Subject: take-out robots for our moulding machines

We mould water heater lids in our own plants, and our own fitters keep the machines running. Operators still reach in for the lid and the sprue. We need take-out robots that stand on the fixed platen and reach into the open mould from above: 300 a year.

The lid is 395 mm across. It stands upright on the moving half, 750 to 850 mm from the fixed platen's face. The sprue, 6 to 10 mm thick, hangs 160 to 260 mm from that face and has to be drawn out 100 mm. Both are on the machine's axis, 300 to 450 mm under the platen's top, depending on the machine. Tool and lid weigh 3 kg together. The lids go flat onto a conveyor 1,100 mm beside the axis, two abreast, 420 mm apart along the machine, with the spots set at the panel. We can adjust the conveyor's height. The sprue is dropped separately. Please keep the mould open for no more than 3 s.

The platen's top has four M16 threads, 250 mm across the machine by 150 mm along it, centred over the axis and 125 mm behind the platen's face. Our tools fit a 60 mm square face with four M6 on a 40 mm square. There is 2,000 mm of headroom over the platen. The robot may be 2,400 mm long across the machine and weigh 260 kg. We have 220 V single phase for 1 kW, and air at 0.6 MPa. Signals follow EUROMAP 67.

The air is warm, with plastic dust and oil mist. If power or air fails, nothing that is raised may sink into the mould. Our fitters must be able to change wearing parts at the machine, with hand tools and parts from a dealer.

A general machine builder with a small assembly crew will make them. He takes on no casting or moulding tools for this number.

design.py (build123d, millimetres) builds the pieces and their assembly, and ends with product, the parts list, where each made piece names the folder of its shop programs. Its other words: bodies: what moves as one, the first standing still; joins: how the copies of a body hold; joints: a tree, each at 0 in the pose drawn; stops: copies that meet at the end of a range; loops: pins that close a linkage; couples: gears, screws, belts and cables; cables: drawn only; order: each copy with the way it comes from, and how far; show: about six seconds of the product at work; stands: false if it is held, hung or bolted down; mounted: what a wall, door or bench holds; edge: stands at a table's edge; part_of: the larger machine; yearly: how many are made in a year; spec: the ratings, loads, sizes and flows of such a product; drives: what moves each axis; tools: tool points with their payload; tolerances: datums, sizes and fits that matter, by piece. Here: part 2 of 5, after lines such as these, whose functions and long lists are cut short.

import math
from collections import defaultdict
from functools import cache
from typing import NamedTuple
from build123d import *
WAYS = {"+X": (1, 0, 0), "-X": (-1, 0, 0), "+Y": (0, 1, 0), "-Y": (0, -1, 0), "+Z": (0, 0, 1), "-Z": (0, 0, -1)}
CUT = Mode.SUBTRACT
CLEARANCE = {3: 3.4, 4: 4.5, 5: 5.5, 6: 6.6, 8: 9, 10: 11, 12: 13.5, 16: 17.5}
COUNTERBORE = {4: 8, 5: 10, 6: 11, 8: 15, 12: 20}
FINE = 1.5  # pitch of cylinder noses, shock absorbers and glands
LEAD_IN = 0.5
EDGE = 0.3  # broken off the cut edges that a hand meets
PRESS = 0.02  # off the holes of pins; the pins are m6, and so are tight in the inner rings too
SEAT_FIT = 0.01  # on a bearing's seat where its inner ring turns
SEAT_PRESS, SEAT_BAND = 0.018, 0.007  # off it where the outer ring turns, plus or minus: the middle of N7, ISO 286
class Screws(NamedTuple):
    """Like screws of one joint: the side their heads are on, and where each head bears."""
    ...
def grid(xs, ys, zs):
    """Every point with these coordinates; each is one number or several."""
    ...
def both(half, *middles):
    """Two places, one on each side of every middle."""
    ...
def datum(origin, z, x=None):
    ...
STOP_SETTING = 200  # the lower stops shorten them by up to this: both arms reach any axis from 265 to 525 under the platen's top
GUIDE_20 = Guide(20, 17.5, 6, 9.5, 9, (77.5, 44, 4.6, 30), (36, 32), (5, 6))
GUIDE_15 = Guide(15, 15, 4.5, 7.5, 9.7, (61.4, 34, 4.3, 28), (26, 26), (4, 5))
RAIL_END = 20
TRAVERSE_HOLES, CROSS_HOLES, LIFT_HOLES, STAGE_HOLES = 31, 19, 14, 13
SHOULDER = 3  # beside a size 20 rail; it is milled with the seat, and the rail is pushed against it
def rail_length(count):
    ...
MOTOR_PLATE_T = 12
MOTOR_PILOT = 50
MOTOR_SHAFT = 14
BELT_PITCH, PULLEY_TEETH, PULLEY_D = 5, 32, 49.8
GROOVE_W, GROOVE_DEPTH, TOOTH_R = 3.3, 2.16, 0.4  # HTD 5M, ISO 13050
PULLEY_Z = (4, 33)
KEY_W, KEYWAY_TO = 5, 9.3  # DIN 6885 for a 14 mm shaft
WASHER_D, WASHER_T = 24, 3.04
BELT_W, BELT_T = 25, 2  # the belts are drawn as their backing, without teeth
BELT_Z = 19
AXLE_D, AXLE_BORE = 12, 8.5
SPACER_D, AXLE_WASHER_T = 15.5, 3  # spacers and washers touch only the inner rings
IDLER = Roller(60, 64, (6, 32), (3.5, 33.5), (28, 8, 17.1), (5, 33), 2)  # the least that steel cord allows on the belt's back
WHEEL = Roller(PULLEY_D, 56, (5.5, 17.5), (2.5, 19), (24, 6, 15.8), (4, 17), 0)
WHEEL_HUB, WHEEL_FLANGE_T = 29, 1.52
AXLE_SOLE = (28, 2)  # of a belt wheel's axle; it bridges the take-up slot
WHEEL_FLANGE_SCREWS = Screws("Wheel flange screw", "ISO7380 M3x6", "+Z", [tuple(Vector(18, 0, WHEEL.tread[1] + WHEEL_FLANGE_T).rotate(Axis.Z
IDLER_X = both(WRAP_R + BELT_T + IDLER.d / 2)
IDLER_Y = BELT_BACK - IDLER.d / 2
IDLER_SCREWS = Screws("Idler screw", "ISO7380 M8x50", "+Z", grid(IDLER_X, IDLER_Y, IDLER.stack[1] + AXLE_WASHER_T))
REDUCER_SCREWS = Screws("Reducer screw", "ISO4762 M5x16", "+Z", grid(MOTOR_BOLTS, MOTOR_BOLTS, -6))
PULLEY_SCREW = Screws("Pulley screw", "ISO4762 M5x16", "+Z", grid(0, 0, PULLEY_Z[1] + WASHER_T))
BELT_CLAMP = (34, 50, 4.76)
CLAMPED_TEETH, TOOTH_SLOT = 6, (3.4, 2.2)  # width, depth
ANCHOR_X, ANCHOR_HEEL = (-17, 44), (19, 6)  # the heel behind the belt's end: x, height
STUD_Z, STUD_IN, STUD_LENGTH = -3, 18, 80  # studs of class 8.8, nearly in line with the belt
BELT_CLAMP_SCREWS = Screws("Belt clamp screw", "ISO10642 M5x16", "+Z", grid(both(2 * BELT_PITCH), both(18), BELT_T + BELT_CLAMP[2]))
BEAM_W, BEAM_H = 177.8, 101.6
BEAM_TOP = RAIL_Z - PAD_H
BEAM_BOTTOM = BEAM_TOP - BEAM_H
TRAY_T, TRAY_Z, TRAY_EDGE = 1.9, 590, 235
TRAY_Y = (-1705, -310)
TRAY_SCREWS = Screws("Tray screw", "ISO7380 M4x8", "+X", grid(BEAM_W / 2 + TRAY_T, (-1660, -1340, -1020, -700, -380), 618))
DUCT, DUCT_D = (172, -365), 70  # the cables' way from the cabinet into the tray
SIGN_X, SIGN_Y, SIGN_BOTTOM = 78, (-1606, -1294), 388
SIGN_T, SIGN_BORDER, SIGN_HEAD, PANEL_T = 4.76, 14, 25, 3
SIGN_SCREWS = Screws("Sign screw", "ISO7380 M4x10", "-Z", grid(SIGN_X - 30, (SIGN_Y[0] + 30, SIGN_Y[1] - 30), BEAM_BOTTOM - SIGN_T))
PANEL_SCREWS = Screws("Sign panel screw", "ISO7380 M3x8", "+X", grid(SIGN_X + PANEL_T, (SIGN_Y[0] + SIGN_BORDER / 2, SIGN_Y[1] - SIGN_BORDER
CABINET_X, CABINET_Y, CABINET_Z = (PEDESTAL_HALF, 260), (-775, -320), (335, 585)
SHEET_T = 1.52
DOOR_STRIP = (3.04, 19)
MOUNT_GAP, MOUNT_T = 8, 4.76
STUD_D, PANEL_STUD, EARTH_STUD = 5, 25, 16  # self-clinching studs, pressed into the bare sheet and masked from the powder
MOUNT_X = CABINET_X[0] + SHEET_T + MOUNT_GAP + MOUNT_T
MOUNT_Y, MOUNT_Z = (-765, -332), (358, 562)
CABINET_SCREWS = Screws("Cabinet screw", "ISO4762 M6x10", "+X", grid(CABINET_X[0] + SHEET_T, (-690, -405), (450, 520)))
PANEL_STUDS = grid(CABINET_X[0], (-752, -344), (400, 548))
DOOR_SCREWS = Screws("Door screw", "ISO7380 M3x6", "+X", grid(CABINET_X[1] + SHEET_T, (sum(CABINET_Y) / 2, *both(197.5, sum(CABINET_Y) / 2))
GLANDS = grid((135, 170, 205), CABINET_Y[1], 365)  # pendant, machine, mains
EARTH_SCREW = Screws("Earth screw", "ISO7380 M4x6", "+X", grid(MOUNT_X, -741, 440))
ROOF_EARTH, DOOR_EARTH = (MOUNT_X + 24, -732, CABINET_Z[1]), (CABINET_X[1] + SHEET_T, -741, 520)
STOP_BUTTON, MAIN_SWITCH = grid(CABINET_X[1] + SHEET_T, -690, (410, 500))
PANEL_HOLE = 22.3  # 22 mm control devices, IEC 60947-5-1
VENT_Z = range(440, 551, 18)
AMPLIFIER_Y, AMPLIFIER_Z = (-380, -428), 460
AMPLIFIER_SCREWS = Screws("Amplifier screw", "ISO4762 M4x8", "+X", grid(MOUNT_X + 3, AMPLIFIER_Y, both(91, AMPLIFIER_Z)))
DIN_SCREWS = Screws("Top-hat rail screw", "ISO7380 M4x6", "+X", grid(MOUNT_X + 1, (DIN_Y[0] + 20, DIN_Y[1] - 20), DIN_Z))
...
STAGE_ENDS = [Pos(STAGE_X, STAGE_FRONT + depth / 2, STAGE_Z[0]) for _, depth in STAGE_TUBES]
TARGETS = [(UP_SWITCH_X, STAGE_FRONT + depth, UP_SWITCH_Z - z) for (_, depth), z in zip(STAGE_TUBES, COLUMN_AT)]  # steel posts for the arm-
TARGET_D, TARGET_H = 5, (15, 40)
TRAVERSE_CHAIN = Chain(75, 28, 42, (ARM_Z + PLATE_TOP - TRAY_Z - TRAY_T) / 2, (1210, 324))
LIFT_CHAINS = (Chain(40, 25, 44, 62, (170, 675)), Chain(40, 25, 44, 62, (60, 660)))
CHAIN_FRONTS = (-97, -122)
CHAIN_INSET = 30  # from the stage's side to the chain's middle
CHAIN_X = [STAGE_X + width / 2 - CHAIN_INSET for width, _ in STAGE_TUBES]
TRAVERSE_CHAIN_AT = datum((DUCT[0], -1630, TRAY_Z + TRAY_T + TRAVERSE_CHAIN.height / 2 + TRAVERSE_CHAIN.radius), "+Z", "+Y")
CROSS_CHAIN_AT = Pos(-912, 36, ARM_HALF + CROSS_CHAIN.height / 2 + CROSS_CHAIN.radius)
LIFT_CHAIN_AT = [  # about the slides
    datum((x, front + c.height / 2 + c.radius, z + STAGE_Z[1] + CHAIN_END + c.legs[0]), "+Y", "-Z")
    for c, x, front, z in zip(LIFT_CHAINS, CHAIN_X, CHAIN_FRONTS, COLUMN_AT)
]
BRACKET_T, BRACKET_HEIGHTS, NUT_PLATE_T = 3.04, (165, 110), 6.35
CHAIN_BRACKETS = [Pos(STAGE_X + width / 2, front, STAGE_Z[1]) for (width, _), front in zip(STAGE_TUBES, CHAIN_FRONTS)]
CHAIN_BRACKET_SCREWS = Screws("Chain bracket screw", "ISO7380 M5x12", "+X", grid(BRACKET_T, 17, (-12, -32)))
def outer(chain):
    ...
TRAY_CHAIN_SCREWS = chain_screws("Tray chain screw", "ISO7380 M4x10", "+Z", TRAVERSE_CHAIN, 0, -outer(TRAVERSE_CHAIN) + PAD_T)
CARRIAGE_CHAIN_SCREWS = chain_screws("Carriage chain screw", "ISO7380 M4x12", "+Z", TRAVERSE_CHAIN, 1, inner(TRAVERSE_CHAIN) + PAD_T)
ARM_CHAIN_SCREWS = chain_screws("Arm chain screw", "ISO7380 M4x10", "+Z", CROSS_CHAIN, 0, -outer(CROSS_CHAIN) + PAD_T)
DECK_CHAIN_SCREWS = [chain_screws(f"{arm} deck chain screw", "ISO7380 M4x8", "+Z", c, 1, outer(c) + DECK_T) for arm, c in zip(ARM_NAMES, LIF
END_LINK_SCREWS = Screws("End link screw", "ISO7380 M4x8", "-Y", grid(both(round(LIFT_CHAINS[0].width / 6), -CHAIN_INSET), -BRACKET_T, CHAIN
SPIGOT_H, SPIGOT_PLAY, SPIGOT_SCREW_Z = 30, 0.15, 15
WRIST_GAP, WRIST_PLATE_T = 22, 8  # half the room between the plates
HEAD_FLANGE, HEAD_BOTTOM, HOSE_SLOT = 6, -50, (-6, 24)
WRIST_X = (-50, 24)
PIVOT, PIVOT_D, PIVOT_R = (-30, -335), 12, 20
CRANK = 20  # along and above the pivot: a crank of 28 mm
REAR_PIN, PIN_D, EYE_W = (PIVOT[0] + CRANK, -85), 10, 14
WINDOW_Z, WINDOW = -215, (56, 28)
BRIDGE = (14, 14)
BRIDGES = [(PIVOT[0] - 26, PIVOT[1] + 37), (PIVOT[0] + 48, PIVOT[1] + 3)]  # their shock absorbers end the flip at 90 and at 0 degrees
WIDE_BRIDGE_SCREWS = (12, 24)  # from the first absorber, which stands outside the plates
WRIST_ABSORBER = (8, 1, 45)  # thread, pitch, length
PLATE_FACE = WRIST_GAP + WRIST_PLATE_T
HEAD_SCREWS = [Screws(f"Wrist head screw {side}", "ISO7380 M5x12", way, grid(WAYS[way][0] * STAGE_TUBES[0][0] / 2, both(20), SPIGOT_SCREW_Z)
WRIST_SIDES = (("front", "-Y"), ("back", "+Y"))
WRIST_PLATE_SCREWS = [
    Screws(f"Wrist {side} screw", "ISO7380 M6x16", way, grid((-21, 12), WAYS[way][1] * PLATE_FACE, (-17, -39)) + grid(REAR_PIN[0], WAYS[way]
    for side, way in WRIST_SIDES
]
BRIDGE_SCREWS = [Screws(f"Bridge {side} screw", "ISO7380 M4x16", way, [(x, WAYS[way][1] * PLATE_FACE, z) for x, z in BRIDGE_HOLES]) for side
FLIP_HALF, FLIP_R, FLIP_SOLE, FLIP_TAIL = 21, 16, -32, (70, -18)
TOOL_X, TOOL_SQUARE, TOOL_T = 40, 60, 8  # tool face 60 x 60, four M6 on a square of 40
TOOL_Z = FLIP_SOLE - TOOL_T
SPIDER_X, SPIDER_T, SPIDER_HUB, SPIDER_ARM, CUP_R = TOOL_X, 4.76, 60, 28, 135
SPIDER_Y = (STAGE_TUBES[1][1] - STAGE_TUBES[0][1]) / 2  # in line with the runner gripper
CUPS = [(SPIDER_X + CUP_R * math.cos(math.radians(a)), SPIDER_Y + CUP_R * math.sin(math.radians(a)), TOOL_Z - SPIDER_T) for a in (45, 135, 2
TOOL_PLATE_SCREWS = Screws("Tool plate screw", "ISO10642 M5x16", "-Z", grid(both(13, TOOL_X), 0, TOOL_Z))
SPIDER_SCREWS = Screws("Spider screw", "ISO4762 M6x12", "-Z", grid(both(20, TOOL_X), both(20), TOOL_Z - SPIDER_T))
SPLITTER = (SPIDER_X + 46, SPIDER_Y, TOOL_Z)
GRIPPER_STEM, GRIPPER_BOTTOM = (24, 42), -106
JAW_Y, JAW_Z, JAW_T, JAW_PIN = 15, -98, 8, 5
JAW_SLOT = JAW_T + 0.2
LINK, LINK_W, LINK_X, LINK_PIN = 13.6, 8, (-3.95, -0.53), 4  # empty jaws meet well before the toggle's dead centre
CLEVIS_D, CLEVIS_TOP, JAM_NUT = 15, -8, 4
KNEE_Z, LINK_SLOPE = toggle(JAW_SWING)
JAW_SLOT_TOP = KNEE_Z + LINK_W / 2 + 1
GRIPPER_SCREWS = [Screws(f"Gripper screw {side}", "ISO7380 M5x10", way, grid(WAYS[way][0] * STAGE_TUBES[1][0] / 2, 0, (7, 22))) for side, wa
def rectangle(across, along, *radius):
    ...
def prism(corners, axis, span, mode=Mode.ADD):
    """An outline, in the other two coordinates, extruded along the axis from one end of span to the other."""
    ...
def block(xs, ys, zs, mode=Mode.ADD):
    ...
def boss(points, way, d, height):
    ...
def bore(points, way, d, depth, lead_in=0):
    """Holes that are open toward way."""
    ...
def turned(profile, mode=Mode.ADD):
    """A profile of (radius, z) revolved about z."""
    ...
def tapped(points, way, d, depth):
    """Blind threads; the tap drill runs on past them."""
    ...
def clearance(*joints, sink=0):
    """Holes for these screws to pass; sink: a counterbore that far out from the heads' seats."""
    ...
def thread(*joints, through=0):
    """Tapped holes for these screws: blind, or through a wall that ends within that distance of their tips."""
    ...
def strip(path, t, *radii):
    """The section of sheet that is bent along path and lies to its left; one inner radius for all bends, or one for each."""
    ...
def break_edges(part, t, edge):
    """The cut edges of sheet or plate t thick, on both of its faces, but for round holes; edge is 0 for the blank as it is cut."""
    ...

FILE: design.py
def make_stop_lug():
    with BuildPart() as part:
        prism([(0, BEAM_TOP), (LUG_FOOT, BEAM_TOP), (24, LUG_TOP, 4), (0, LUG_TOP, 2)], "X", both(LUG_T / 2))
        tapped(grid(0, 0, BUFFER_Z), "-Y", 6, 12)
    return part.part


def flag(length, edge=0):
    with BuildPart() as part:
        left, right = both(length / 2)
        prism([(left, 0), (right, 0), (right, FLAG[2], 4), (left, FLAG[2], 4)], "X", both(FLAG[0] / 2))
        break_edges(part, FLAG[0], edge)
    return part.part


def make_switch_flag():
    return flag(FLAG[1])


def make_zone_flag(edge=EDGE):
    """Its inner end is the traverse's home."""
    return flag(OUTSIDE[1] - OUTSIDE[0], edge)


def tooth_slots(place, z, depth, width=BELT_W):
    """Takes the teeth of a clamped belt, from a face at z."""
    with BuildSketch(Plane(place).offset(z)) as slots, GridLocations(BELT_PITCH, 0, CLAMPED_TEETH, 1):
        SlotCenterToCenter(width, TOOTH_SLOT[0], rotation=90)
    extrude(slots.sketch, depth, mode=CUT)


def make_belt_anchor():
    with BuildPart() as part:
        block(ANCHOR_X, both(BELT_CLAMP[1] / 2), (BEAM_TOP - TRAVERSE_BELT_Z, 0))
        block((ANCHOR_HEEL[0], ANCHOR_X[1]), both(BELT_CLAMP[1] / 2), (0, ANCHOR_HEEL[1]))
        tooth_slots(Location(), 0, -TOOTH_SLOT[1])
        thread(BELT_CLAMP_SCREWS)
        tapped(grid(ANCHOR_X[1], 0, STUD_Z), "+X", 8, STUD_IN + 1)
    return part.part


def make_belt_clamp():
    with BuildPart() as part:
        prism(rectangle(both(BELT_CLAMP[0] / 2), both(BELT_CLAMP[1] / 2), 2), "Z", (BELT_T, BELT_T + BELT_CLAMP[2]))
        clearance(BELT_CLAMP_SCREWS)
    return part.part


def make_toothed_clamp():
    """For the crosswise belt's inner end, where the teeth face the plate."""
    plain = make_belt_clamp()
    with BuildPart() as part:
        add(plain)
        tooth_slots(Location(), BELT_T, TOOTH_SLOT[1])
    return part.part


def make_chain_tray(edge=EDGE):
    with BuildPart() as part:
        prism(strip([(BEAM_W / 2, TRAY_Z + 38), (BEAM_W / 2, TRAY_Z), (TRAY_EDGE, TRAY_Z), (TRAY_EDGE, TRAY_Z + 18)], TRAY_T, 2), "Y", TRAY_Y)
        clearance(TRAY_SCREWS)
        bore(grid(*DUCT, TRAY_Z), "-Z", DUCT_D, TRAY_T)
        with Locations(TRAVERSE_CHAIN_AT):
            clearance(TRAY_CHAIN_SCREWS)
        break_edges(part, TRAY_T, edge)
    return part.part


def make_sign_frame(edge=EDGE):
    with BuildPart() as part:
        prism(strip([(SIGN_X, SIGN_BOTTOM), (SIGN_X, BEAM_BOTTOM), (SIGN_X - 42, BEAM_BOTTOM)], SIGN_T, 5), "Y", SIGN_Y)
        block(both(6, SIGN_X), (SIGN_Y[0] + SIGN_BORDER, SIGN_Y[1] - SIGN_BORDER), (SIGN_BOTTOM, BEAM_BOTTOM - SIGN_HEAD), CUT)
        clearance(SIGN_SCREWS)
        thread(PANEL_SCREWS, through=1)
        break_edges(part, SIGN_T, edge)
    return part.part


def make_sign_panel():
    with BuildPart() as part:
        prism(rectangle(SIGN_Y, (SIGN_BOTTOM, TRAY_Z - 1), 2), "X", (SIGN_X, SIGN_X + PANEL_T))
        clearance(PANEL_SCREWS)
    return part.part


# ================================================================ cabinet
CABINET_SECTION = [(x, z, 3 if x == CABINET_X[0] else 0.5) for x, z in rectangle(CABINET_X, CABINET_Z)]
CABINET_INSIDE = (CABINET_Y[0] + SHEET_T, CABINET_Y[1] - SHEET_T)


def make_cabinet(edge=EDGE):
    (back, front), (bottom, top) = CABINET_X, CABINET_Z
    with BuildPart() as part:
        prism(strip([(front, top), (back, top), (back, bottom), (front, bottom)], SHEET_T, 1.5), "Y", CABINET_INSIDE)
        clearance(CABINET_SCREWS)
        bore(PANEL_STUDS, "-X", STUD_D, SHEET_T)
        bore([ROOF_EARTH], "+Z", STUD_D, SHEET_T)
        bore(grid(*DUCT, top), "+Z", DUCT_D, SHEET_T)
        break_edges(part, SHEET_T, edge)
    return part.part


def make_door_strip():
    """Welded in along the opening, below and above; the door's screws go into it."""
    t, width = DOOR_STRIP
    with BuildPart() as part:
        prism(rectangle(CABINET_INSIDE, (CABINET_Z[0] + SHEET_T, CABINET_Z[0] + SHEET_T + width)), "X", (CABINET_X[1] - t, CABINET_X[1]))
        thread(DOOR_SCREWS, through=1)
    return part.part


def make_cabinet_end(edge=EDGE):
    with BuildPart() as part:
        prism(CABINET_SECTION, "Y", (CABINET_Y[0], CABINET_Y[0] + SHEET_T))
        break_edges(part, SHEET_T, edge)
    return part.part


def make_cabinet_gland_end(edge=EDGE):
    with BuildPart() as part:
        prism(CABINET_SECTION, "Y", (CABINET_Y[1] - SHEET_T, CABINET_Y[1]))
        bore(GLANDS, "+Y", 16.3, SHEET_T)
        with BuildSketch(Plane.XZ.offset(-CABINET_Y[1])), Locations(*[(sum(CABINET_X) / 2, z) for z in VENT_Z]):
            SlotOverall(130, 5)
        extrude(amount=SHEET_T, mode=CUT)
        break_edges(part, SHEET_T, edge)
    return part.part


def make_cabinet_door(edge=EDGE):
    """With its screws out it swings on two lift-off hinges."""
    with BuildPart() as part:
        prism(rectangle(CABINET_Y, CABINET_Z, 2), "X", (CABINET_X[1], CABINET_X[1] + SHEET_T))
        clearance(DOOR_SCREWS)
        bore([DOOR_EARTH], "+X", STUD_D, SHEET_T)
        bore([STOP_BUTTON, MAIN_SWITCH], "+X", PANEL_HOLE, SHEET_T)
        with BuildSketch(Plane.YZ.offset(CABINET_X[1])), Locations((sum(AMPLIFIER_Y) / 2, CABINET_Z[0] + 65)):
            with GridLocations(0, 15, 1, 5):
                SlotOverall(110, 5)
        extrude(amount=SHEET_T, mode=CUT)
        break_edges(part, SHEET_T, edge)
    return part.part


def make_mounting_plate():
    with BuildPart() as part:
        prism(rectangle(MOUNT_Y, MOUNT_Z, 3), "X", (MOUNT_X - MOUNT_T, MOUNT_X))
        bore(PANEL_STUDS, "-X", CLEARANCE[6], MOUNT_X - CABINET_X[0])
        thread(AMPLIFIER_SCREWS, DIN_SCREWS, EARTH_SCREW, through=1)
        with Locations(*BOARD_PLACES[:2]):
            bore(BOARD_HOLES, "+Z", 3, BOARD_GAP + MOUNT_T)
    return part.part


def bare_board():
    with BuildPart() as part:
        with BuildSketch():
            Rectangle(*BOARD[:2])
        extrude(amount=BOARD[2])
        bore(BOARD_HOLES, "-Z", 3.2, BOARD[2])
    return part.part


def make_controller_board():
    return bare_board()


def make_relay_board():
    return bare_board()


def make_io_board():
    return bare_board()


# ================================================================ belt drives and rollers
def drive_seats():
    """What both motor plates have: the reducer's pilot and screws, and the seats of the idlers' axles."""
    bore(grid(0, 0, -MOTOR_PLATE_T), "-Z", MOTOR_PILOT + 0.03, MOTOR_PLATE_T, LEAD_IN)
    clearance(REDUCER_SCREWS, sink=MOTOR_PLATE_T)
    thread(IDLER_SCREWS, through=1)
    bore(grid(IDLER_X, IDLER_Y, 0), "+Z", AXLE_D + 0.1, IDLER.pilot + 0.3)


def make_traverse_motor_plate():
    half, toe = BELT_WINDOW[1][1] - DRIVE_Y - 12, PLATE_BOTTOM - 2
    ear, top = PLATE_TOP + EAR_H, DRIVE_Z + 36
    side = [(half, toe, 5), (half, PLATE_TOP, 4), (EAR_REACH, PLATE_TOP), (EAR_REACH, ear), (half + 10, ear, 8), (36, top, 8)]
    with BuildPart() as part:
        prism([(DRIVE_Y + y, *rest) for y, *rest in side] + [(DRIVE_Y - y, *rest) for y, *rest in side[::-1]], "X", (BELT_Z, BELT_Z + MOTOR_PLATE_T))
        with Locations(TRAVERSE_DRIVE):
            drive_seats()
        clearance(EAR_SCREWS)
    return part.part


def make_cross_motor_plate():
    with BuildPart() as part:
        prism(rectangle(SLIDE_X, (SPACER_Z[0], MOTOR_PLATE_TOP), 3), "Y", (MOTOR_PLATE_Y, MOTOR_PLATE_Y + MOTOR_PLATE_T))
        with Locations(CROSS_DRIVE):
            drive_seats()
        clearance(SPACER_BACK_SCREWS)
    return part.part


def pulley_blank():
    with BuildPart() as part:
        boss(grid(0, 0, PULLEY_Z[0]), "+Z", PULLEY_D, PULLEY_Z[1] - PULLEY_Z[0])
        bore(grid(0, 0, PULLEY_Z[0]), "-Z", MOTOR_SHAFT + 0.02, PULLEY_Z[1], LEAD_IN)
    return part.part


def pulley_teeth(zs):
    """Cuts the grooves into a blank, between two heights."""
    with BuildSketch(Plane.XY.offset(zs[0])) as teeth:
        Circle(PULLEY_D / 2)
        with PolarLocations(PULLEY_D / 2, PULLEY_TEETH):
            SlotOverall(2 * GROOVE_DEPTH, GROOVE_W, mode=CUT)
        fillet([v for v in teeth.vertices() if math.hypot(v.X, v.Y) > PULLEY_D / 2 - 0.01 and abs(v.Y) > 0.01], TOOTH_R)
    with BuildSketch(Plane.XY.offset(zs[0])) as waste:
        Circle(PULLEY_D)
        add(teeth.sketch_local, mode=CUT)
    extrude(waste.sketch, zs[1] - zs[0], mode=CUT)


def make_drive_pulley():
    blank = pulley_blank()
    with BuildPart() as part:
        add(blank)
        pulley_teeth(PULLEY_Z)
        block((0, KEYWAY_TO), both(KEY_W / 2), PULLEY_Z, CUT)
    return part.part


def sleeve(bore_d, d, length):
    """A plain turned ring, standing on z = 0."""
    with BuildPart() as part:
        c = 0.3
        turned([(bore_d / 2, 0), (d / 2, 0), (d / 2, length - c), (d / 2 - c, length), (bore_d / 2, length)])
    return part.part


def make_pulley_washer():
    with BuildPart() as part:
        boss(grid(0, 0, 0), "+Z", WASHER_D, WASHER_T)
        bore(grid(0, 0, 0), "-Z", CLEARANCE[PULLEY_SCREW.d], WASHER_T)
    return part.part


def roller(r, top):
    """Both bearings go in from the top, the first against a lip; top is the diameter above the tread."""
    seat, (low, high) = (r.bearing[0] - SEAT_PRESS) / 2, r.span
    with BuildPart() as part:
        turned([
            (seat - 1.5, low), (r.flange / 2, low), (r.flange / 2, r.tread[0]), (r.d / 2, r.tread[0]), (r.d / 2, r.tread[1]), (top / 2, r.tread[1]),
            (top / 2, high), (seat + LEAD_IN, high), (seat, high - LEAD_IN), (seat, r.stack[0]), (seat - 1.5, r.stack[0]),
        ])
    return part.part


def axle(r):
    """Stops short of the upper bearing's face, so that the screw clamps the inner rings."""
    journal, collar, top = AXLE_D / 2, math.floor(r.bearing[2] * 2) / 4, r.stack[1] - 0.3
    pilot = [(AXLE_BORE / 2, -r.pilot), (journal - 0.3, -r.pilot), (journal, 0.3 - r.pilot), (journal, 0), (collar, 0)]
    sole = [(AXLE_BORE / 2, 0), (AXLE_SOLE[0] / 2, 0), (AXLE_SOLE[0] / 2, AXLE_SOLE[1]), (collar + 1.5, AXLE_SOLE[1]), (collar, AXLE_SOLE[1] + 1.5)]
    with BuildPart() as part:
        turned([*(pilot if r.pilot else sole), (collar, r.stack[0]), (journal, r.stack[0]), (journal, top - LEAD_IN), (journal - LEAD_IN, top), (AXLE_BORE / 2, top)])
    return part.part


def make_axle_washer():
    """Carries the screw's head over the bearing's bore."""
    return sleeve(AXLE_BORE, SPACER_D, AXLE_WASHER_T)


def make_idler():
    return roller(IDLER, IDLER.flange)


def make_idler_axle():
    return axle(IDLER)


def make_idler_spacer():
    return sleeve(AXLE_D + 0.2, SPACER_D, IDLER.stack[1] - IDLER.stack[0] - 2 * IDLER.bearing[1])


def wheel_blank():
    return roller(WHEEL, WHEEL_HUB)


def make_belt_wheel():
    blank = wheel_blank()
    with BuildPart() as part:
        add(blank)
        pulley_teeth(WHEEL.tread)
        thread(WHEEL_FLANGE_SCREWS)
    return part.part


def make_wheel_flange():
    with BuildPart() as part:
        boss(grid(0, 0, WHEEL.tread[1]), "+Z", WHEEL.flange, WHEEL_FLANGE_T)
        bore(grid(0, 0, WHEEL.tread[1]), "-Z", WHEEL_HUB + 0.4, WHEEL_FLANGE_T)
        clearance(WHEEL_FLANGE_SCREWS)
    return part.part


def make_wheel_axle():
    return axle(WHEEL)


def make_wheel_spacer():
    return sleeve(AXLE_D + 0.2, SPACER_D, WHEEL.stack[1] - WHEEL.stack[0] - 2 * WHEEL.bearing[1])


# ================================================================ carriage and crosswise arm
def make_carriage_plate():
    with BuildPart() as part:
        through = (PLATE_BOTTOM, PLATE_TOP)
        prism(rectangle(PLATE_X, PLATE_Y, 8), "Z", through)
        prism(rectangle(*BELT_WINDOW, 10), "Z", through, CUT)
        for ys in ((-235, -80), (-50, 95)):  # pockets in the overhang
            prism(rectangle((135, 195), ys, 12), "Z", (PLATE_BOTTOM + 5, PLATE_TOP), CUT)
        clearance(CARRIAGE_SCREWS, sink=20)
        thread(BRACKET_SCREWS, EAR_SCREWS, through=10)
        thread(HOOD_FRONT_SCREWS, HOOD_BACK_SCREWS)
        bore([(x, y, PLATE_TOP) for x, y, _ in BRACKET_DOWELS], "+Z", 8 - PRESS, 20, LEAD_IN)
        bore([(x, y, PLATE_TOP) for x, y in TRAVERSE_SWITCHES], "+Z", 12, 20)
        tapped([(x, y, PLATE_TOP) for x, y, _ in SHELF_SCREWS.seats], "+Z", 5, 12)
        with Locations(CARRIAGE.inverse() * TRAVERSE_CHAIN_AT):
            thread(CARRIAGE_CHAIN_SCREWS)
    return part.part


BRACKET_SECTION = [(ARM_DEPTH, PLATE_TOP), (PLATE_Y[1] - 2, PLATE_TOP), (PLATE_Y[1] - 2, PLATE_TOP + BRACKET_FOOT + 10), (ARM_DEPTH + BRACKET_WALL, ARM_HALF), (ARM_DEPTH, ARM_HALF)]


def make_arm_bracket():
    wall, foot = ARM_DEPTH + BRACKET_WALL, PLATE_TOP + BRACKET_FOOT
    with BuildPart() as part:
        prism(BRACKET_SECTION, "X", BRACKET_X)
        left, right = BRACKET_X[0] + BRACKET_RIB, BRACKET_X[1] - BRACKET_RIB
        prism([(left, foot, 9), (right, foot, 9), (right, ARM_HALF), (left, ARM_HALF)], "Y", (wall, PLATE_Y[1]), CUT)
        clearance(ARM_SCREWS, BRACKET_SCREWS)
        bore([(x, y, PLATE_TOP) for x, y, _ in BRACKET_DOWELS], "-Z", 8.02, BRACKET_FOOT, LEAD_IN)
        bore(ARM_DOWELS, "-Y", 10 - PRESS, BRACKET_WALL)
    return part.part


ARM_SECTION = rectangle((-SHOULDER, ARM_DEPTH), both(ARM_HALF), 2)
ARM_SEAT = both(CROSS_RAIL_Z[1] + GUIDE_20.width / 2)
ARM_HALF_BORE = [(ARM_WALLS[0], ARM_HALF - ARM_WALLS[2]), (ARM_BOSS[0], ARM_HALF - ARM_WALLS[2]), ARM_BOSS, (ARM_DEPTH - ARM_WALLS[1], ARM_BOSS[1] - 8)]
ARM_BORE = ARM_HALF_BORE + [(y, -z) for y, z in ARM_HALF_BORE[::-1]]


def make_cross_arm():
    with BuildPart() as part:
        prism(ARM_SECTION, "X", ARM_X)
        prism(ARM_BORE, "X", ARM_X, CUT)
        block(ARM_X, (-SHOULDER, 0), ARM_SEAT, CUT)
        thread(CROSS_RAIL_SCREWS, ARM_SCREWS, TENSION_SCREWS, through=1)
        thread(CAP_SCREWS)
        bore(ARM_DOWELS, "+Y", 10.02, ARM_DEPTH - ARM_BOSS[0], LEAD_IN)
        with Locations(*grid(list(RUNNER_SETTINGS), 0, 0)):
            thread(NOSE_BRACKET_SCREWS, OUT_STOP_SCREWS, through=1)
        with Locations(*CROSS_FLAGS):
            thread(FLAG_SCREWS, through=4)
        with Locations(*grid(BUFFER_BLOCK_X, 0, 0)):
            thread(BUFFER_BLOCK_SCREWS, through=1)
        with Locations(CROSS_CHAIN_AT):
            thread(ARM_CHAIN_SCREWS)
    return part.part


def make_cross_flag():
    with BuildPart() as part:
        prism(rectangle(both(CROSS_FLAG[0] / 2), both(CROSS_FLAG[1] / 2), 1), "Z", (0, CROSS_FLAG[2]))
        clearance(FLAG_SCREWS)
    return part.part


CAP_CLAMP = datum((ARM_X[0] - BELT_CLAMP[0] / 2, CROSS_BELT_Y, CROSS_BELT_Z + BELT_T), "-Z", "-X")


def make_arm_cap():
    root, tip, sole = ARM_X[0], ARM_X[0] - CAP_LENGTH, CROSS_BELT_Z + BELT_T
    with BuildPart() as part:
        prism([(root, sole), (root, CAP_TOP), (tip + CAP_NOSE[0], CAP_TOP, 5), (tip, CAP_NOSE[1], 20), (tip, -CAP_NOSE[1], 20), (tip + CAP_NOSE[0], sole, 2)], "Y", CAP_Y)
        prism(rectangle((14, 50), both(36), 9), "X", (tip + CAP_WALL, root), CUT)
        clearance(CAP_SCREWS, sink=CAP_LENGTH)
        tooth_slots(CAP_CLAMP, 0, -TOOTH_SLOT[1])
        with Locations(CAP_CLAMP):
            thread(BELT_CLAMP_SCREWS)
    return part.part


def make_tension_bracket():
    """The belt pulls on its toe; the screws in its flange keep it from turning."""
    back, stud, top = TENSION_SCREWS.seats[0][1], CROSS_BELT_Z + STUD_Z, TENSION_FLANGE_Z[1]
    with BuildPart() as part:
        corners = [(ARM_DEPTH, top), (back, top), (back, stud - 12, 6), (CROSS_BELT_Y - 12, stud - 12, 6), (CROSS_BELT_Y - 12, stud + 7, 4), (ARM_DEPTH, stud + 7, 3.3)]
        prism(corners, "X", (TENSION_X, TENSION_X + TENSION_T))
        block((TENSION_X - TENSION_FLANGE, TENSION_X), (ARM_DEPTH, back), TENSION_FLANGE_Z)
        clearance(TENSION_SCREWS)
        bore(grid(TENSION_X, CROSS_BELT_Y, stud), "-X", CLEARANCE[8], TENSION_T)
    return part.part


def make_buffer_block():
    """Takes a buffer on either end."""
    with BuildPart() as part:
        block(both(BUFFER_BLOCK[0] / 2), (ARM_DEPTH, ARM_DEPTH + BUFFER_BLOCK[1]), (MOTOR_PLATE_TOP - BUFFER_BLOCK[2], MOTOR_PLATE_TOP))
        clearance(BUFFER_BLOCK_SCREWS)
        for way in ("-X", "+X"):
            tapped(grid(WAYS[way][0] * BUFFER_BLOCK[0] / 2, *CROSS_BUFFER_AT), way, 6, 13)
    return part.part


def make_nose_bracket():
    """Holds the runner's crosswise cylinder and its inner shock absorber."""
    with BuildPart() as part:
        block(NOSE_BRACKET_X, (STOP_FRONT, 0), both(35))
        bore(grid(NOSE_BRACKET_X[1], *ROD_AT), "+X", SMALL_NOSE, 20)
        bore(grid(NOSE_BRACKET_X[1], *STOP_AT), "+X", SMALL_ABSORBER_D, 20)
        clearance(NOSE_BRACKET_SCREWS)
    return part.part


def make_out_stop():
    with BuildPart() as part:
        block(OUT_STOP_X, (STOP_FRONT, 0), both(BETWEEN_BLOCKS))
        bore(grid(OUT_STOP_X[1], *STOP_AT), "+X", SMALL_ABSORBER_D, 20)
        clearance(OUT_STOP_SCREWS, sink=6)
    return part.part


HOOD_SIDES = (PLATE_Y[0] - SHEET_T, PLATE_Y[1] + SHEET_T)
HOOD_PATH = [
    (HOOD_SIDES[1], HOOD_BOTTOM), (HOOD_SIDES[1], HOOD_EAVE), (HOOD_SIDES[1] - HOOD_SLOPE, HOOD_TOP),
    (HOOD_SIDES[0] + HOOD_SLOPE, HOOD_TOP), (HOOD_SIDES[0], HOOD_EAVE), (HOOD_SIDES[0], HOOD_BOTTOM),
]

HOOD_GABLE = strip(HOOD_PATH, SHEET_T, HOOD_R)[: len(HOOD_PATH)]


def make_hood(edge=EDGE):
    with BuildPart() as part:
        prism(strip(HOOD_PATH, SHEET_T, HOOD_R), "X", PLATE_X)
        block(both(TRAVERSE_CHAIN.width / 2 + 3, DUCT[0]), both(5, HOOD_SIDES[0]), (HOOD_BOTTOM, PLATE_TOP + TRAVERSE_CHAIN.height + 3), CUT)
        notch = BUFFER[0] / 2 + 3
        prism(rectangle(both(notch, LUG_X), both(notch, BUFFER_Z - ARM_Z), 3), "Y", HOOD_SIDES, CUT)  # the buffers meet the plate
        bore([VACUUM_SWITCH], "-Y", PANEL_HOLE, SHEET_T)
        with Locations(LAMP):
            bore([(0, 0, 1)], "+Z", PANEL_HOLE, 4)
        break_edges(part, SHEET_T, edge)
    return part.part


def make_hood_front(edge=EDGE):
    with BuildPart() as part:
        xs = (PLATE_X[0] - SHEET_T, PLATE_X[0])
        prism(HOOD_GABLE, "X", xs)
        (front, back), top = HOOD_OPENING
        prism([(front, HOOD_BOTTOM), (front, top, 5), (back, top, 5), (back, HOOD_BOTTOM)], "X", xs, CUT)
        clearance(HOOD_FRONT_SCREWS)
        break_edges(part, SHEET_T, edge)
    return part.part


def make_hood_back(edge=EDGE):
    with BuildPart() as part:
        prism(HOOD_GABLE, "X", (PLATE_X[1], PLATE_X[1] + SHEET_T))
        clearance(HOOD_BACK_SCREWS)
        with BuildSketch(Plane.YZ.offset(PLATE_X[1])), Locations((sum(PLATE_Y) / 2, 30)):
            with GridLocations(130, 18, 2, 7):
                SlotOverall(100, 5)
        extrude(amount=SHEET_T, mode=CUT)
        break_edges(part, SHEET_T, edge)
    return part.part


def make_valve_shelf():
    with BuildPart() as part:
        prism(rectangle(SHELF_X, SHELF_Y, 6), "Z", (SHELF_Z - SHELF_T, SHELF_Z))
        clearance(SHELF_SCREWS)
        for place, screws in ((MANIFOLD, MANIFOLD_SCREWS), (DUMP_VALVE, DUMP_SCREWS), (EJECTOR, EJECTOR_SCREWS)):
            with Locations(place):
                thread(screws, through=2)
        with Locations(BOARD_PLACES[2]):
            bore(BOARD_HOLES, "+Z", 3, BOARD_GAP + SHELF_T)
    return part.part


# ================================================================ slides
def slide_plate(arm):
    """What both slides have."""
    prism(rectangle(SLIDE_X, (SLIDE_BOTTOMS[arm], SLIDE_TOP), 3), "Y", (SLIDE_FRONT, SLIDE_BACK))
    clearance(SLIDE_SCREWS, CHEEK_SCREWS, sink=15)
    bore([(x, SLIDE_FRONT, z) for x, _, z in CHEEK_DOWELS], "-Y", 6 - PRESS, 15, LEAD_IN)
    bore(grid(LOCK_X, SLIDE_FRONT, LOCK_Z), "-Y", 16, 15)
    bore(grid(UP_SWITCH_X, SLIDE_FRONT, UP_SWITCH_Z), "-Y", 8, 15)
    thread(DECK_SCREWS)


def make_product_slide():
    with BuildPart() as part:
        slide_plate(0)
        clearance(SPACER_FRONT_SCREWS, BAR_SCREWS, sink=15)
        thread(COVER_SCREWS)
        prism(rectangle((NOTCH_X, 2 * SLIDE_X[1]), (NOTCH_Z, 2 * SLIDE_TOP), 5), "Y", (SLIDE_FRONT, SLIDE_BACK), CUT)
        with Locations(FLAT_SWITCHES[2]):
            thread(FLAT_SWITCH_SCREWS)
    return part.part


def make_runner_slide():
    with BuildPart() as part:
        slide_plate(1)
        clearance(ROD_LUG_SCREWS, sink=15)
        tapped([SLIDE_BUFFER], "-X", 6, 12)
    return part.part


def make_cheek():
    """Stands forward from the slide and carries the column's guide blocks; the lower stop is clamped in the slot of its tongue."""
    (low, high), (front, back) = CHEEK_Z, TONGUE_Y
    top = HOLDER_LOWEST + STOP_SETTING + HOLDER_H / 2 + 5
    with BuildPart() as part:
        prism([
            (CHEEK_FRONT, low, 2), (SLIDE_FRONT, low, 2), (SLIDE_FRONT, high, 2), (back, high, TONGUE_R), (back, top, 4),
            (front, top, 4), (front, high, TONGUE_R), (CHEEK_FRONT, high, 2),
        ], "X", CHEEK_X)
        prism(rectangle((-124, -78), (-50, 85), 12), "X", CHEEK_X, CUT)
        with BuildSketch(Plane.YZ.offset(CHEEK_X[0])), Locations((sum(TONGUE_Y) / 2, HOLDER_LOWEST + STOP_SETTING / 2)):
            SlotOverall(STOP_SETTING + HOLDER_SCREW_GAP + HOLDER_SCREWS.d, CLEARANCE[HOLDER_SCREWS.d], rotation=90)
        extrude(amount=CHEEK_X[1] - CHEEK_X[0], mode=CUT)
        clearance(LIFT_BLOCK_SCREWS, FIXED_CLAMP_SCREWS, sink=15)
        thread(CHEEK_SCREWS)
        thread(LIFT_BRACKET_SCREWS, COVER_RETURN_SCREWS, through=8)
        bore([(x, SLIDE_FRONT, z) for x, _, z in CHEEK_DOWELS], "+Y", 6.02, 13)
    return part.part


def make_lift_bracket():
    xs, ys, zs = LIFT_BRACKET
    with BuildPart() as part:
        block(xs, ys, zs)
        bore(grid(*CYLINDER_AT, zs[1]), "+Z", CYLINDER_NOSE, 20)
        bore(grid(*UP_ABSORBER, zs[1]), "+Z", ABSORBER_D, 20)
        clearance(LIFT_BRACKET_SCREWS)
    return part.part


def make_absorber_holder():
    """Slides on the cheek's tongue; its lips take the moment of the blow."""
    (x, y), lips, zs = DOWN_ABSORBER, CHEEK_X[0] + HOLDER_LIP, both(HOLDER_H / 2)
    with BuildPart() as part:
        back = TONGUE_Y[1] + 8
        prism([(x - 14, y - 15, 4), (lips, y - 15, 2), (lips, back, 2), (HOLDER_BACK, back, 4), (HOLDER_BACK, TONGUE_Y[0], 8), (x - 14, y + 6, 8)], "Z", zs)
        block((CHEEK_X[0], lips), (TONGUE_Y[0] - HOLDER_PLAY, TONGUE_Y[1] + HOLDER_PLAY), zs, CUT)
        bore(grid(x, y, zs[0]), "-Z", ABSORBER_D, HOLDER_H)
        thread(HOLDER_SCREWS, through=5)
    return part.part


def make_holder_clamp():
    with BuildPart() as part:
        prism(rectangle(both(15, sum(TONGUE_Y) / 2), both(HOLDER_H / 2 + 2), 3), "X", (CHEEK_X[1], CHEEK_X[1] + HOLDER_CLAMP_T))
        clearance(HOLDER_SCREWS)
    return part.part


FIXED_CLAMP = Pos(STRANDS[1] + BELT_T, 0, FIXED_CLAMP_Z)  # about the slide
MOVING_CLAMP = Pos(STRANDS[0], 0, MOVING_CLAMP_Z)  # about the column
STRAND = datum((0, LIFT_BELT_Y, 0), "+X", "+Z")  # about either clamp


def make_fixed_clamp():
    with BuildPart() as part:
        block((STRANDS[1] + BELT_T, CHEEK_X[0]), (CLAMP_FRONT, STAGE_FRONT - 2), both(CLAMP_HALF, FIXED_CLAMP_Z))
        thread(FIXED_CLAMP_SCREWS)
        with Locations(FIXED_CLAMP):
            thread(CLAMP_SCREWS)
    return part.part


def make_moving_clamp():
    with BuildPart() as part:
        block((STRANDS[0], STRANDS[0] + 14), (CLAMP_FRONT, STAGE_FRONT), both(CLAMP_HALF, MOVING_CLAMP_Z))
        tooth_slots(MOVING_CLAMP * STRAND, 0, TOOTH_SLOT[1], LIFT_BELT_W)
        thread(MOVING_CLAMP_SCREWS)
        with Locations(MOVING_CLAMP):
            thread(CLAMP_SCREWS)
    return part.part


def make_strand_clamp_plate():
    with BuildPart() as part:
        prism(rectangle(both(LIFT_BELT_Y - CLAMP_FRONT + 0.5, LIFT_BELT_Y), both(CLAMP_HALF), 2), "X", (-BELT_T - CLAMP_PLATE_T, -BELT_T))
        clearance(CLAMP_SCREWS)
    return part.part


def make_toothed_plate():
    """For the fixed strand, whose teeth face the plate."""
    plain = make_strand_clamp_plate()
    with BuildPart() as part:
        add(plain)
        tooth_slots(STRAND, -BELT_T, -TOOTH_SLOT[1], LIFT_BELT_W)
    return part.part


def deck(arm, xs):
    """Reaches back over the crosswise arm; the column's cable chain stands on its upright."""
    chain = LIFT_CHAINS[arm]
    back = CHAIN_FRONTS[arm] + 2 * outer(chain) + DECK_T
    prism(strip([(SLIDE_FRONT, SLIDE_TOP), (back, SLIDE_TOP), (back, DECK_UPRIGHT)], DECK_T, DECK_R), "X", both(chain.width / 2 + 4, CHAIN_X[arm]))
    prism(rectangle(xs, (SLIDE_FRONT, back - 14), 4), "Z", (SLIDE_TOP, DECK_TOP))
    clearance(DECK_SCREWS)
    with Locations(LIFT_CHAIN_AT[arm]):
        clearance(DECK_CHAIN_SCREWS[arm])


def make_product_deck():
    with BuildPart() as part:
        deck(0, (JUNCTION[0][0], 44))
        clearance(JUNCTION_SCREWS)
        bore(grid(*LEAD_WAY, DECK_TOP), "+Z", LEAD_HOLE, DECK_T)
    return part.part


def make_runner_deck():
    with BuildPart() as part:
        deck(1, (SLIDE_X[0], 44))
        prism(rectangle((SLIDE_X[0] - FINGER[0], 0), (SLIDE_FRONT, SLIDE_FRONT + FINGER[1]), 2), "Z", (SLIDE_TOP, DECK_TOP))
        clearance(DECK_SCREWS)
    return part.part


def make_drive_spacer():
    with BuildPart() as part:
        block(both(SPACER_W / 2, SPACER_X[0]), (SLIDE_BACK, MOTOR_PLATE_Y), SPACER_Z)
        thread(SPACER_FRONT_SCREWS, SPACER_BACK_SCREWS, COVER_SCREWS)
    return part.part


def make_switch_bar():
    """Carries both crosswise limit switches ahead of the slide, in a channel that faces the arm."""
    with BuildPart() as part:
        block(BAR_X, (SLIDE_BACK, BAR_BACK), both(BETWEEN_BLOCKS))
        prism(rectangle((BAR_X[0] + 12, BAR_X[1] + 12), both(BAR_CHANNEL[0] / 2), 5), "Y", (BAR_BACK - BAR_CHANNEL[1], BAR_BACK), CUT)
        thread(BAR_SCREWS, through=8)
        with Locations(*FLAT_SWITCHES[:2]):
            thread(FLAT_SWITCH_SCREWS)
    return part.part


def make_rod_lug():
    with BuildPart() as part:
        block(ROD_LUG_X, (SLIDE_BACK, BAR_BACK), both(BETWEEN_BLOCKS))
        block((ROD_LUG_X[0], ROD_LUG_X[1] - ROD_EYE_T), (SLIDE_BACK, BAR_BACK), (ROD_EYE_Z, BETWEEN_BLOCKS), CUT)
        bore(grid(ROD_LUG_X[1], *ROD_AT), "+X", CLEARANCE[8], ROD_EYE_T)
        thread(ROD_LUG_SCREWS)
    return part.part


def make_slide_cover(edge=EDGE):
    side, back, bend = SLIDE_X[0] - SHEET_T, CHEEK_X[1] + SHEET_T, COVER_FRONT + COVER_R + SHEET_T + 3
    with BuildPart() as part:
        prism(strip([(side, COVER_TAIL), (side, COVER_FRONT), (back, COVER_FRONT), (back, COVER_RETURN)], SHEET_T, COVER_R, 1.5), "Z", COVER_Z)
        flank = [
            (COVER_TAIL, COVER_Z[0], 3), (COVER_TAIL, TAIL_TOP, 3), (COVER_EDGE, TAIL_TOP, 3), (COVER_EDGE, COVER_Z[1], 3), (COVER_TAPER, COVER_Z[1], 30), (bend, COVER_FRONT_Z[1]),
            (COVER_FRONT, COVER_FRONT_Z[1]), (COVER_FRONT, COVER_FRONT_Z[0]), (bend, COVER_FRONT_Z[0]), (COVER_TAPER, COVER_Z[0], 30),
        ]
        prism(flank, "X", (side, back), Mode.INTERSECT)
        for z in CROSS_RAIL_Z:
            block(both(5, side), (-GUIDE_20.height - 2, 0), both(GUIDE_20.width / 2 + 2, z), CUT)
        block(both(5, side), (SLIDE_BACK - 1, 0), both(BETWEEN_BLOCKS + 1), CUT)
        clearance(COVER_SCREWS, COVER_RETURN_SCREWS)
        break_edges(part, SHEET_T, edge)
    return part.part


# ================================================================ columns and lower stages
COLUMN_SECTION = [
    (-COLUMN_HALF, COLUMN_Y[0], 2), (COLUMN_HALF + SEAT_DEPTH, COLUMN_Y[0], 2), (COLUMN_HALF + SEAT_DEPTH, COLUMN_Y[1], 1),
    (LIP_T - COLUMN_HALF, COLUMN_Y[1], 1), (LIP_T - COLUMN_HALF, LIP_EDGE, 1), (-COLUMN_HALF, LIP_EDGE, 1),
]
SEAT_ASIDE = (SEAT_W - GUIDE_15.width) / 2
RAIL_SEATS = [  # the middle of the groove's mouth, the side it opens to, its length
    ((COLUMN_HALF + SEAT_DEPTH, LIFT_RAIL_Y + SEAT_ASIDE, LIFT_RAIL_START + rail_length(LIFT_HOLES) / 2), "+X", rail_length(LIFT_HOLES)),
    ((STAGE_X + SEAT_ASIDE, COLUMN_Y[1], STAGE_RAIL_START + rail_length(STAGE_HOLES) / 2), "+Y", rail_length(STAGE_HOLES)),
]
RAIL_THREAD_ZONE = 0.15  # position of the threads for the rails
RAIL_THREADS = [list(Vector(seat) - Vector(WAYS[s.way]) * (GUIDE_15.seat + s.d)) for s in (LIFT_RAIL_SCREWS, STAGE_RAIL_SCREWS) for seat in s.seats]
COLUMN_DATUMS = [[COLUMN_HALF, LIFT_RAIL_Y, COLUMN_LENGTH / 2], [STAGE_X, STAGE_SEAT, COLUMN_LENGTH / 2 + RAIL_END], [STAGE_X, COLUMN_Y[1] - LIP_T, 0]]  # both rail seats, and the lower end


def make_column():
    """The middle stage; its lip hides the doubling belt."""
    wall = COLUMN_Y[1] - COLUMN_BORE[1][1]
    with BuildPart() as part:
        prism(COLUMN_SECTION, "Z", (0, COLUMN_LENGTH))
        prism(rectangle(*COLUMN_BORE, 1), "Z", (0, COLUMN_LENGTH), CUT)
        for middle, way, length in RAIL_SEATS:
            with BuildSketch(Plane(datum(middle, way, "+Z"))):
                SlotCenterToCenter(length, SEAT_W)
            extrude(amount=-SEAT_DEPTH, mode=CUT)
        thread(LIFT_RAIL_SCREWS, STAGE_RAIL_SCREWS, through=4)
        thread(COLUMN_FOOT_SCREWS, COLUMN_CAP_SCREWS)
        bore(grid(STAGE_X, COLUMN_Y[1], WHEEL_Z[0]), "+Y", CLEARANCE[8], wall)
        with BuildSketch(Plane.XZ.offset(-COLUMN_Y[1])), Locations((STAGE_X, WHEEL_Z[1])):
            SlotCenterToCenter(TAKE_UP, CLEARANCE[8], rotation=90)
        extrude(amount=wall, mode=CUT)
    return part.part


def make_column_cap():
    """The striker under its tab lands on the lower shock absorber."""
    x, y = DOWN_ABSORBER
    with BuildPart() as part:
        corners = [(-COLUMN_HALF - 2, COLUMN_Y[0], 2), (COLUMN_HALF + 3, COLUMN_Y[0], 2), (x + 11, y - 12, 6), (x + 11, y + 11, 6), (x - 11, y + 11, 6), (x - 11, LIP_EDGE, 3), (-COLUMN_HALF - 2, LIP_EDGE, 2)]
        prism(corners, "Z", (COLUMN_LENGTH, COLUMN_LENGTH + COLUMN_CAP_T))
        clearance(COLUMN_CAP_SCREWS, JACK_SCREWS, STRIKER_SCREW)
    return part.part


def column_foot(arm):
    """Takes the piston rod, the catch and the blow of the upper shock absorber."""
    right, back = CYLINDER_AT[0] + 16, CATCH_Y + 11
    with BuildPart() as part:
        corners = [(-COLUMN_HALF - 2, COLUMN_Y[0], 2), (60, COLUMN_Y[0], 20), (right, -154, 12), (right, back, 12), (80, back, 10), (80, -95, 20), (40, LIP_EDGE, 10), (-COLUMN_HALF - 2, LIP_EDGE, 2)]
        prism(corners, "Z", (-COLUMN_FOOT_T, 0))
        clearance(COLUMN_FOOT_SCREWS)
        bore(grid(*CYLINDER_AT, 0), "+Z", CLEARANCE[ROD_ENDS[arm][0]], COLUMN_FOOT_T)
        bore(grid(LOCK_X, CATCH_Y, 0), "+Z", CLEARANCE[6], COLUMN_FOOT_T)
    return part.part


def make_column_foot():
    return column_foot(0)


def make_runner_foot():
    return column_foot(1)


CATCH_SCREW = Screws("Catch screw", "ISO4762 M6x20", "-Z", grid(LOCK_X, CATCH_Y, -COLUMN_FOOT_T))


def make_tension_block():
    """The nut of a belt wheel, inside the column; jack screws draw the upper one up."""
    (left, right), (front, back) = COLUMN_BORE
    with BuildPart() as part:
        block((left + 1.2, right - 1.2), (front + 0.3, back), TENSION_BLOCK_Z)
        bore(grid(STAGE_X, back, 0), "+Y", WHEEL_SCREWS.d, back - front)
        tapped([(x, y, TENSION_BLOCK_Z[1]) for x, y, _ in JACK_SCREWS.seats], "+Z", JACK_SCREWS.d, 19)
    return part.part


def catch(arm):
    """The lock's pin goes under its head."""
    low, under, top = (z - COLUMN_AT[arm] for z in CATCH_Z)
    head, neck = CATCH_HEAD / 2, CATCH_NECK / 2
    with BuildPart() as part:
        turned([(0, 0), (head - LEAD_IN, 0), (head, LEAD_IN), (head, low), (neck, low), (neck, under), (head, under), (head, top - CATCH_RAMP), (head - CATCH_RAMP, top), (0, top)])
        tapped(grid(0, 0, 0), "-Z", CATCH_SCREW.d, 10)
    return part.part


def make_product_catch():
    return catch(0)


def make_runner_catch():
    return catch(1)


def make_striker():
    r = STRIKER_D / 2
    with BuildPart() as part:
        turned([(0, 0), (r - LEAD_IN, 0), (r, LEAD_IN), (r, STRIKER_LENGTH - LEAD_IN), (r - LEAD_IN, STRIKER_LENGTH), (0, STRIKER_LENGTH)])
        tapped(grid(0, 0, STRIKER_LENGTH), "+Z", STRIKER_SCREW.d, 12)
    return part.part


def stage(arm, end_screws):
    width, depth = STAGE_TUBES[arm]
    with BuildPart() as part:
        with BuildSketch(Plane.XY.offset(STAGE_Z[0])), Locations((STAGE_X, STAGE_FRONT + depth / 2)):
            Rectangle(width, depth)
            Rectangle(width - 2 * STAGE_WALL, depth - 2 * STAGE_WALL, mode=CUT)
        extrude(amount=STAGE_Z[1] - STAGE_Z[0])
        chamfer(part.faces().filter_by(Axis.Z).edges(), EDGE)
        clearance(STAGE_SCREWS[arm], MOVING_CLAMP_SCREWS)
        key_holes = [(x, STAGE_FRONT + depth, z) for x, _, z in STAGE_SCREWS[arm].seats + MOVING_CLAMP_SCREWS.seats]
        bore(key_holes, "+Y", COUNTERBORE[MOVING_CLAMP_SCREWS.d], STAGE_WALL, EDGE)  # the key reaches them through the back wall
        bore([TARGETS[arm]], "+Y", TARGET_D, STAGE_WALL)
        with Locations(STAGE_ENDS[arm]):
            clearance(*end_screws)
        with Locations(CHAIN_BRACKETS[arm]):
            clearance(CHAIN_BRACKET_SCREWS)
    return part.part


def make_product_stage():
    return stage(0, HEAD_SCREWS)


def make_runner_stage():
    return stage(1, GRIPPER_SCREWS)


def chain_bracket(arm):
    with BuildPart() as part:
        prism(strip([(-2 * CHAIN_INSET + 8, -BRACKET_T), (BRACKET_T, -BRACKET_T), (BRACKET_T, 29)], BRACKET_T, 3), "Z", (2, BRACKET_HEIGHTS[arm]))
        block((0, BRACKET_T), (6, 29), (-42, 2))
        clearance(CHAIN_BRACKET_SCREWS, END_LINK_SCREWS)
    return part.part


def make_nut_plate():
    """Lies inside the stage's thin wall and takes the chain bracket's screws."""
    (_, y, top), (_, _, bottom) = CHAIN_BRACKET_SCREWS.seats
    with BuildPart() as part:
        prism(rectangle(both(8, y), (bottom - 8, top + 8), 2), "X", (-STAGE_WALL - NUT_PLATE_T, -STAGE_WALL))
        thread(CHAIN_BRACKET_SCREWS, through=1)
    return part.part


def make_product_chain_bracket():
    return chain_bracket(0)


def make_runner_chain_bracket():
    return chain_bracket(1)


# ================================================================ wrist and tool
def spigot(arm):
    """A plug for the end of a stage's tube, on a flange of the tube's size."""
    halves = [size / 2 for size in STAGE_TUBES[arm]]
    prism(rectangle(*[both(h - STAGE_WALL - SPIGOT_PLAY) for h in halves], 3), "Z", (0, SPIGOT_H))
    block(both(halves[0]), both(halves[1]), (-HEAD_FLANGE, 0))


def make_wrist_head():
    half = STAGE_TUBES[0][0] / 2
    with BuildPart() as part:
        spigot(0)
        block(both(half), both(WRIST_GAP), (HEAD_BOTTOM, -HEAD_FLANGE))
        low, high = both(HOSE_SLOT[1] / 2)
        prism([(-half, low), (HOSE_SLOT[0], low, 9), (HOSE_SLOT[0], high, 9), (-half, high)], "Z", (HEAD_BOTTOM, SPIGOT_H), CUT)
        thread(*HEAD_SCREWS)
        thread(*WRIST_PLATE_SCREWS)
    return part.part


def wrist_plate(side):
    way = WRIST_SIDES[side][1]
    sign, inside = WAYS[way][1], "+Y" if way == "-Y" else "-Y"
    left, right, sole = *WRIST_X, PIVOT[1] - PIVOT_R
    with BuildPart() as part:
        corners = [(-STAGE_TUBES[0][0] / 2, -HEAD_FLANGE), (left, -45, 20), (left, sole, PIVOT_R - 0.5), (right, sole, 10), (right, -HEAD_FLANGE)]
        prism(corners, "Y", sorted((sign * WRIST_GAP, sign * PLATE_FACE)))
        with BuildSketch(Plane.XZ), Locations((REAR_PIN[0], WINDOW_Z)):
            SlotOverall(*WINDOW, rotation=90)
        extrude(amount=PLATE_FACE, both=True, mode=CUT)
        seat = grid(PIVOT[0], sign * WRIST_GAP, PIVOT[1])
        bore(seat, inside, WHEEL.bearing[0] + SEAT_FIT, WHEEL.bearing[1], LEAD_IN)
        bore(seat, inside, WHEEL.bearing[0] - 3, WRIST_PLATE_T)
        clearance(WRIST_PLATE_SCREWS[side], BRIDGE_SCREWS[side])
    return part.part


def make_wrist_front_plate():
    return wrist_plate(0)


def make_wrist_back_plate():
    return wrist_plate(1)


def bridge(k, reach):
    """Ties the wrist's plates together and holds a shock absorber."""
    with BuildPart() as part:
        block((-BRIDGE[0] / 2, reach), both(WRIST_GAP), both(BRIDGE[1] / 2))
        bore(grid(0, 0, BRIDGE[1] / 2), "+Z", WRIST_ABSORBER[0], BRIDGE[1])
        with Locations((-BRIDGES[k][0], 0, -BRIDGES[k][1])):
            thread(*BRIDGE_SCREWS)
    return part.part


def make_wide_bridge():
    return bridge(0, WIDE_BRIDGE_SCREWS[1] + 6)


def make_stop_bridge():
    return bridge(1, BRIDGE[0] / 2)


def make_rear_pin():
    r = PIN_D / 2 - 0.02
    with BuildPart() as part:
        turned([(0, -WRIST_GAP), (r - LEAD_IN, -WRIST_GAP), (r, LEAD_IN - WRIST_GAP), (r, WRIST_GAP - LEAD_IN), (r - LEAD_IN, WRIST_GAP), (0, WRIST_GAP)])
        for way in ("-Z", "+Z"):
            tapped(grid(0, 0, WAYS[way][2] * WRIST_GAP), way, 6, 10)
    return part.part


def make_pin_bush():
    return sleeve(PIN_D + 0.1, 15.5, WRIST_GAP - EYE_W / 2 - 0.2)


def make_flip_block():
    lug = CRANK + 11
    with BuildPart() as part:
        corners = [(-FLIP_R, FLIP_SOLE), (FLIP_TAIL[0], FLIP_SOLE), FLIP_TAIL, (lug, FLIP_TAIL[1], 7), (lug, lug, 10.5), (CRANK - 11, lug, 7), (CRANK - 11, FLIP_R, 7), (-FLIP_R, FLIP_R, FLIP_R)]
        prism(corners, "Y", both(FLIP_HALF))
        for way in ("-Y", "+Y"):  # collars that bear on the inner rings
            boss(grid(0, WAYS[way][1] * FLIP_HALF, 0), way, 15.5, WRIST_GAP - FLIP_HALF)
        block((-FLIP_R, lug), both(EYE_W / 2 + 0.2), (CRANK - 12, lug), CUT)
        bore(grid(0, WRIST_GAP, 0), "+Y", PIVOT_D - PRESS, 2 * WRIST_GAP, LEAD_IN)
        bore(grid(CRANK, FLIP_HALF, CRANK), "+Y", PIN_D - PRESS, 2 * FLIP_HALF, LEAD_IN)
        thread(TOOL_PLATE_SCREWS)
    return part.part


def make_tool_plate():
    with BuildPart() as part:
        with BuildSketch(Plane.XY.offset(TOOL_Z)), Locations((TOOL_X, 0)):
            RectangleRounded(TOOL_SQUARE, TOOL_SQUARE, 4)
        extrude(amount=TOOL_T)
        clearance(TOOL_PLATE_SCREWS)
        thread(SPIDER_SCREWS, through=2)
    return part.part

def make_tool_spider():
    with BuildPart() as part:
        with BuildSketch(Plane.XY.offset(TOOL_Z - SPIDER_T)), Locations((SPIDER_X, SPIDER_Y)):
            Circle(SPIDER_HUB)
            for angle in (45, -45):
                SlotCenterToCenter(2 * CUP_R, SPIDER_ARM, rotation=angle)
        extrude(amount=SPIDER_T)
        clearance(SPIDER_SCREWS)
        bore(CUPS, "-Z", 10, SPIDER_T)
        bore([SPLITTER], "+Z", 6, SPIDER_T)
    return part.part


# ================================================================ runner gripper
def make_gripper_body():
    with BuildPart() as part:
        spigot(1)
        block(both(GRIPPER_STEM[0] / 2), both(GRIPPER_STEM[1] / 2), (GRIPPER_BOTTOM, -HEAD_FLANGE))
        bore(grid(0, 0, SPIGOT_H), "+Z", SMALL_NOSE, 22)
        bore(grid(0, 0, SPIGOT_H), "+Z", SMALL_NOSE - FINE, 27)
        bore(grid(0, 0, SPIGOT_H), "+Z", CLEVIS_D + 0.5, SPIGOT_H - GRIPPER_BOTTOM)
        with BuildSketch(Plane.XZ), Locations((0, (JAW_SLOT_TOP + GRIPPER_BOTTOM) / 2)):
            SlotCenterToCenter(JAW_SLOT_TOP - GRIPPER_BOTTOM, JAW_SLOT, rotation=90)
        extrude(amount=GRIPPER_STEM[1], both=True, mode=CUT)
        bore(grid(GRIPPER_STEM[0] / 2, both(JAW_Y), JAW_Z), "+X", JAW_PIN - PRESS, GRIPPER_STEM[0], 0.3)
        bore(grid(GRIPPER_STEM[0] / 2, 0, KNEE_Z), "+X", CLEARANCE[LINK_PIN], GRIPPER_STEM[0])  # the knee pin goes in and out here
        thread(*GRIPPER_SCREWS)
    return part.part


def clevis_blank():
    r, tip = CLEVIS_D / 2, KNEE_Z - 5
    with BuildPart() as part:
        turned([(0, tip), (r - LEAD_IN, tip), (r, tip + LEAD_IN), (r, CLEVIS_TOP - LEAD_IN), (r - LEAD_IN, CLEVIS_TOP), (0, CLEVIS_TOP)])
        tapped(grid(0, 0, CLEVIS_TOP), "+Z", 8, 15)
    return part.part


def make_jaw_clevis():
    """Lengthens the piston rod and pushes the knee of the toggle down, which spreads the jaws' tails."""
    blank = clevis_blank()
    with BuildPart() as part:
        add(blank)
        block(both(JAW_SLOT / 2), both(CLEVIS_D), (GRIPPER_BOTTOM, JAW_SLOT_TOP), CUT)
        bore(grid(CLEVIS_D / 2, 0, KNEE_Z), "+X", LINK_PIN - PRESS, CLEVIS_D)
    return part.part


def make_toggle_link():
    """Built about the knee pin, lying along +y."""
    with BuildPart() as part:
        with BuildSketch(Plane.YZ.offset(LINK_X[0])), Locations((LINK / 2, 0)):
            SlotCenterToCenter(LINK, LINK_W)
        extrude(amount=LINK_X[1] - LINK_X[0])
        bore(grid(0, (0, LINK), 0), "+X", LINK_PIN + 0.03, JAW_T)
    return part.part
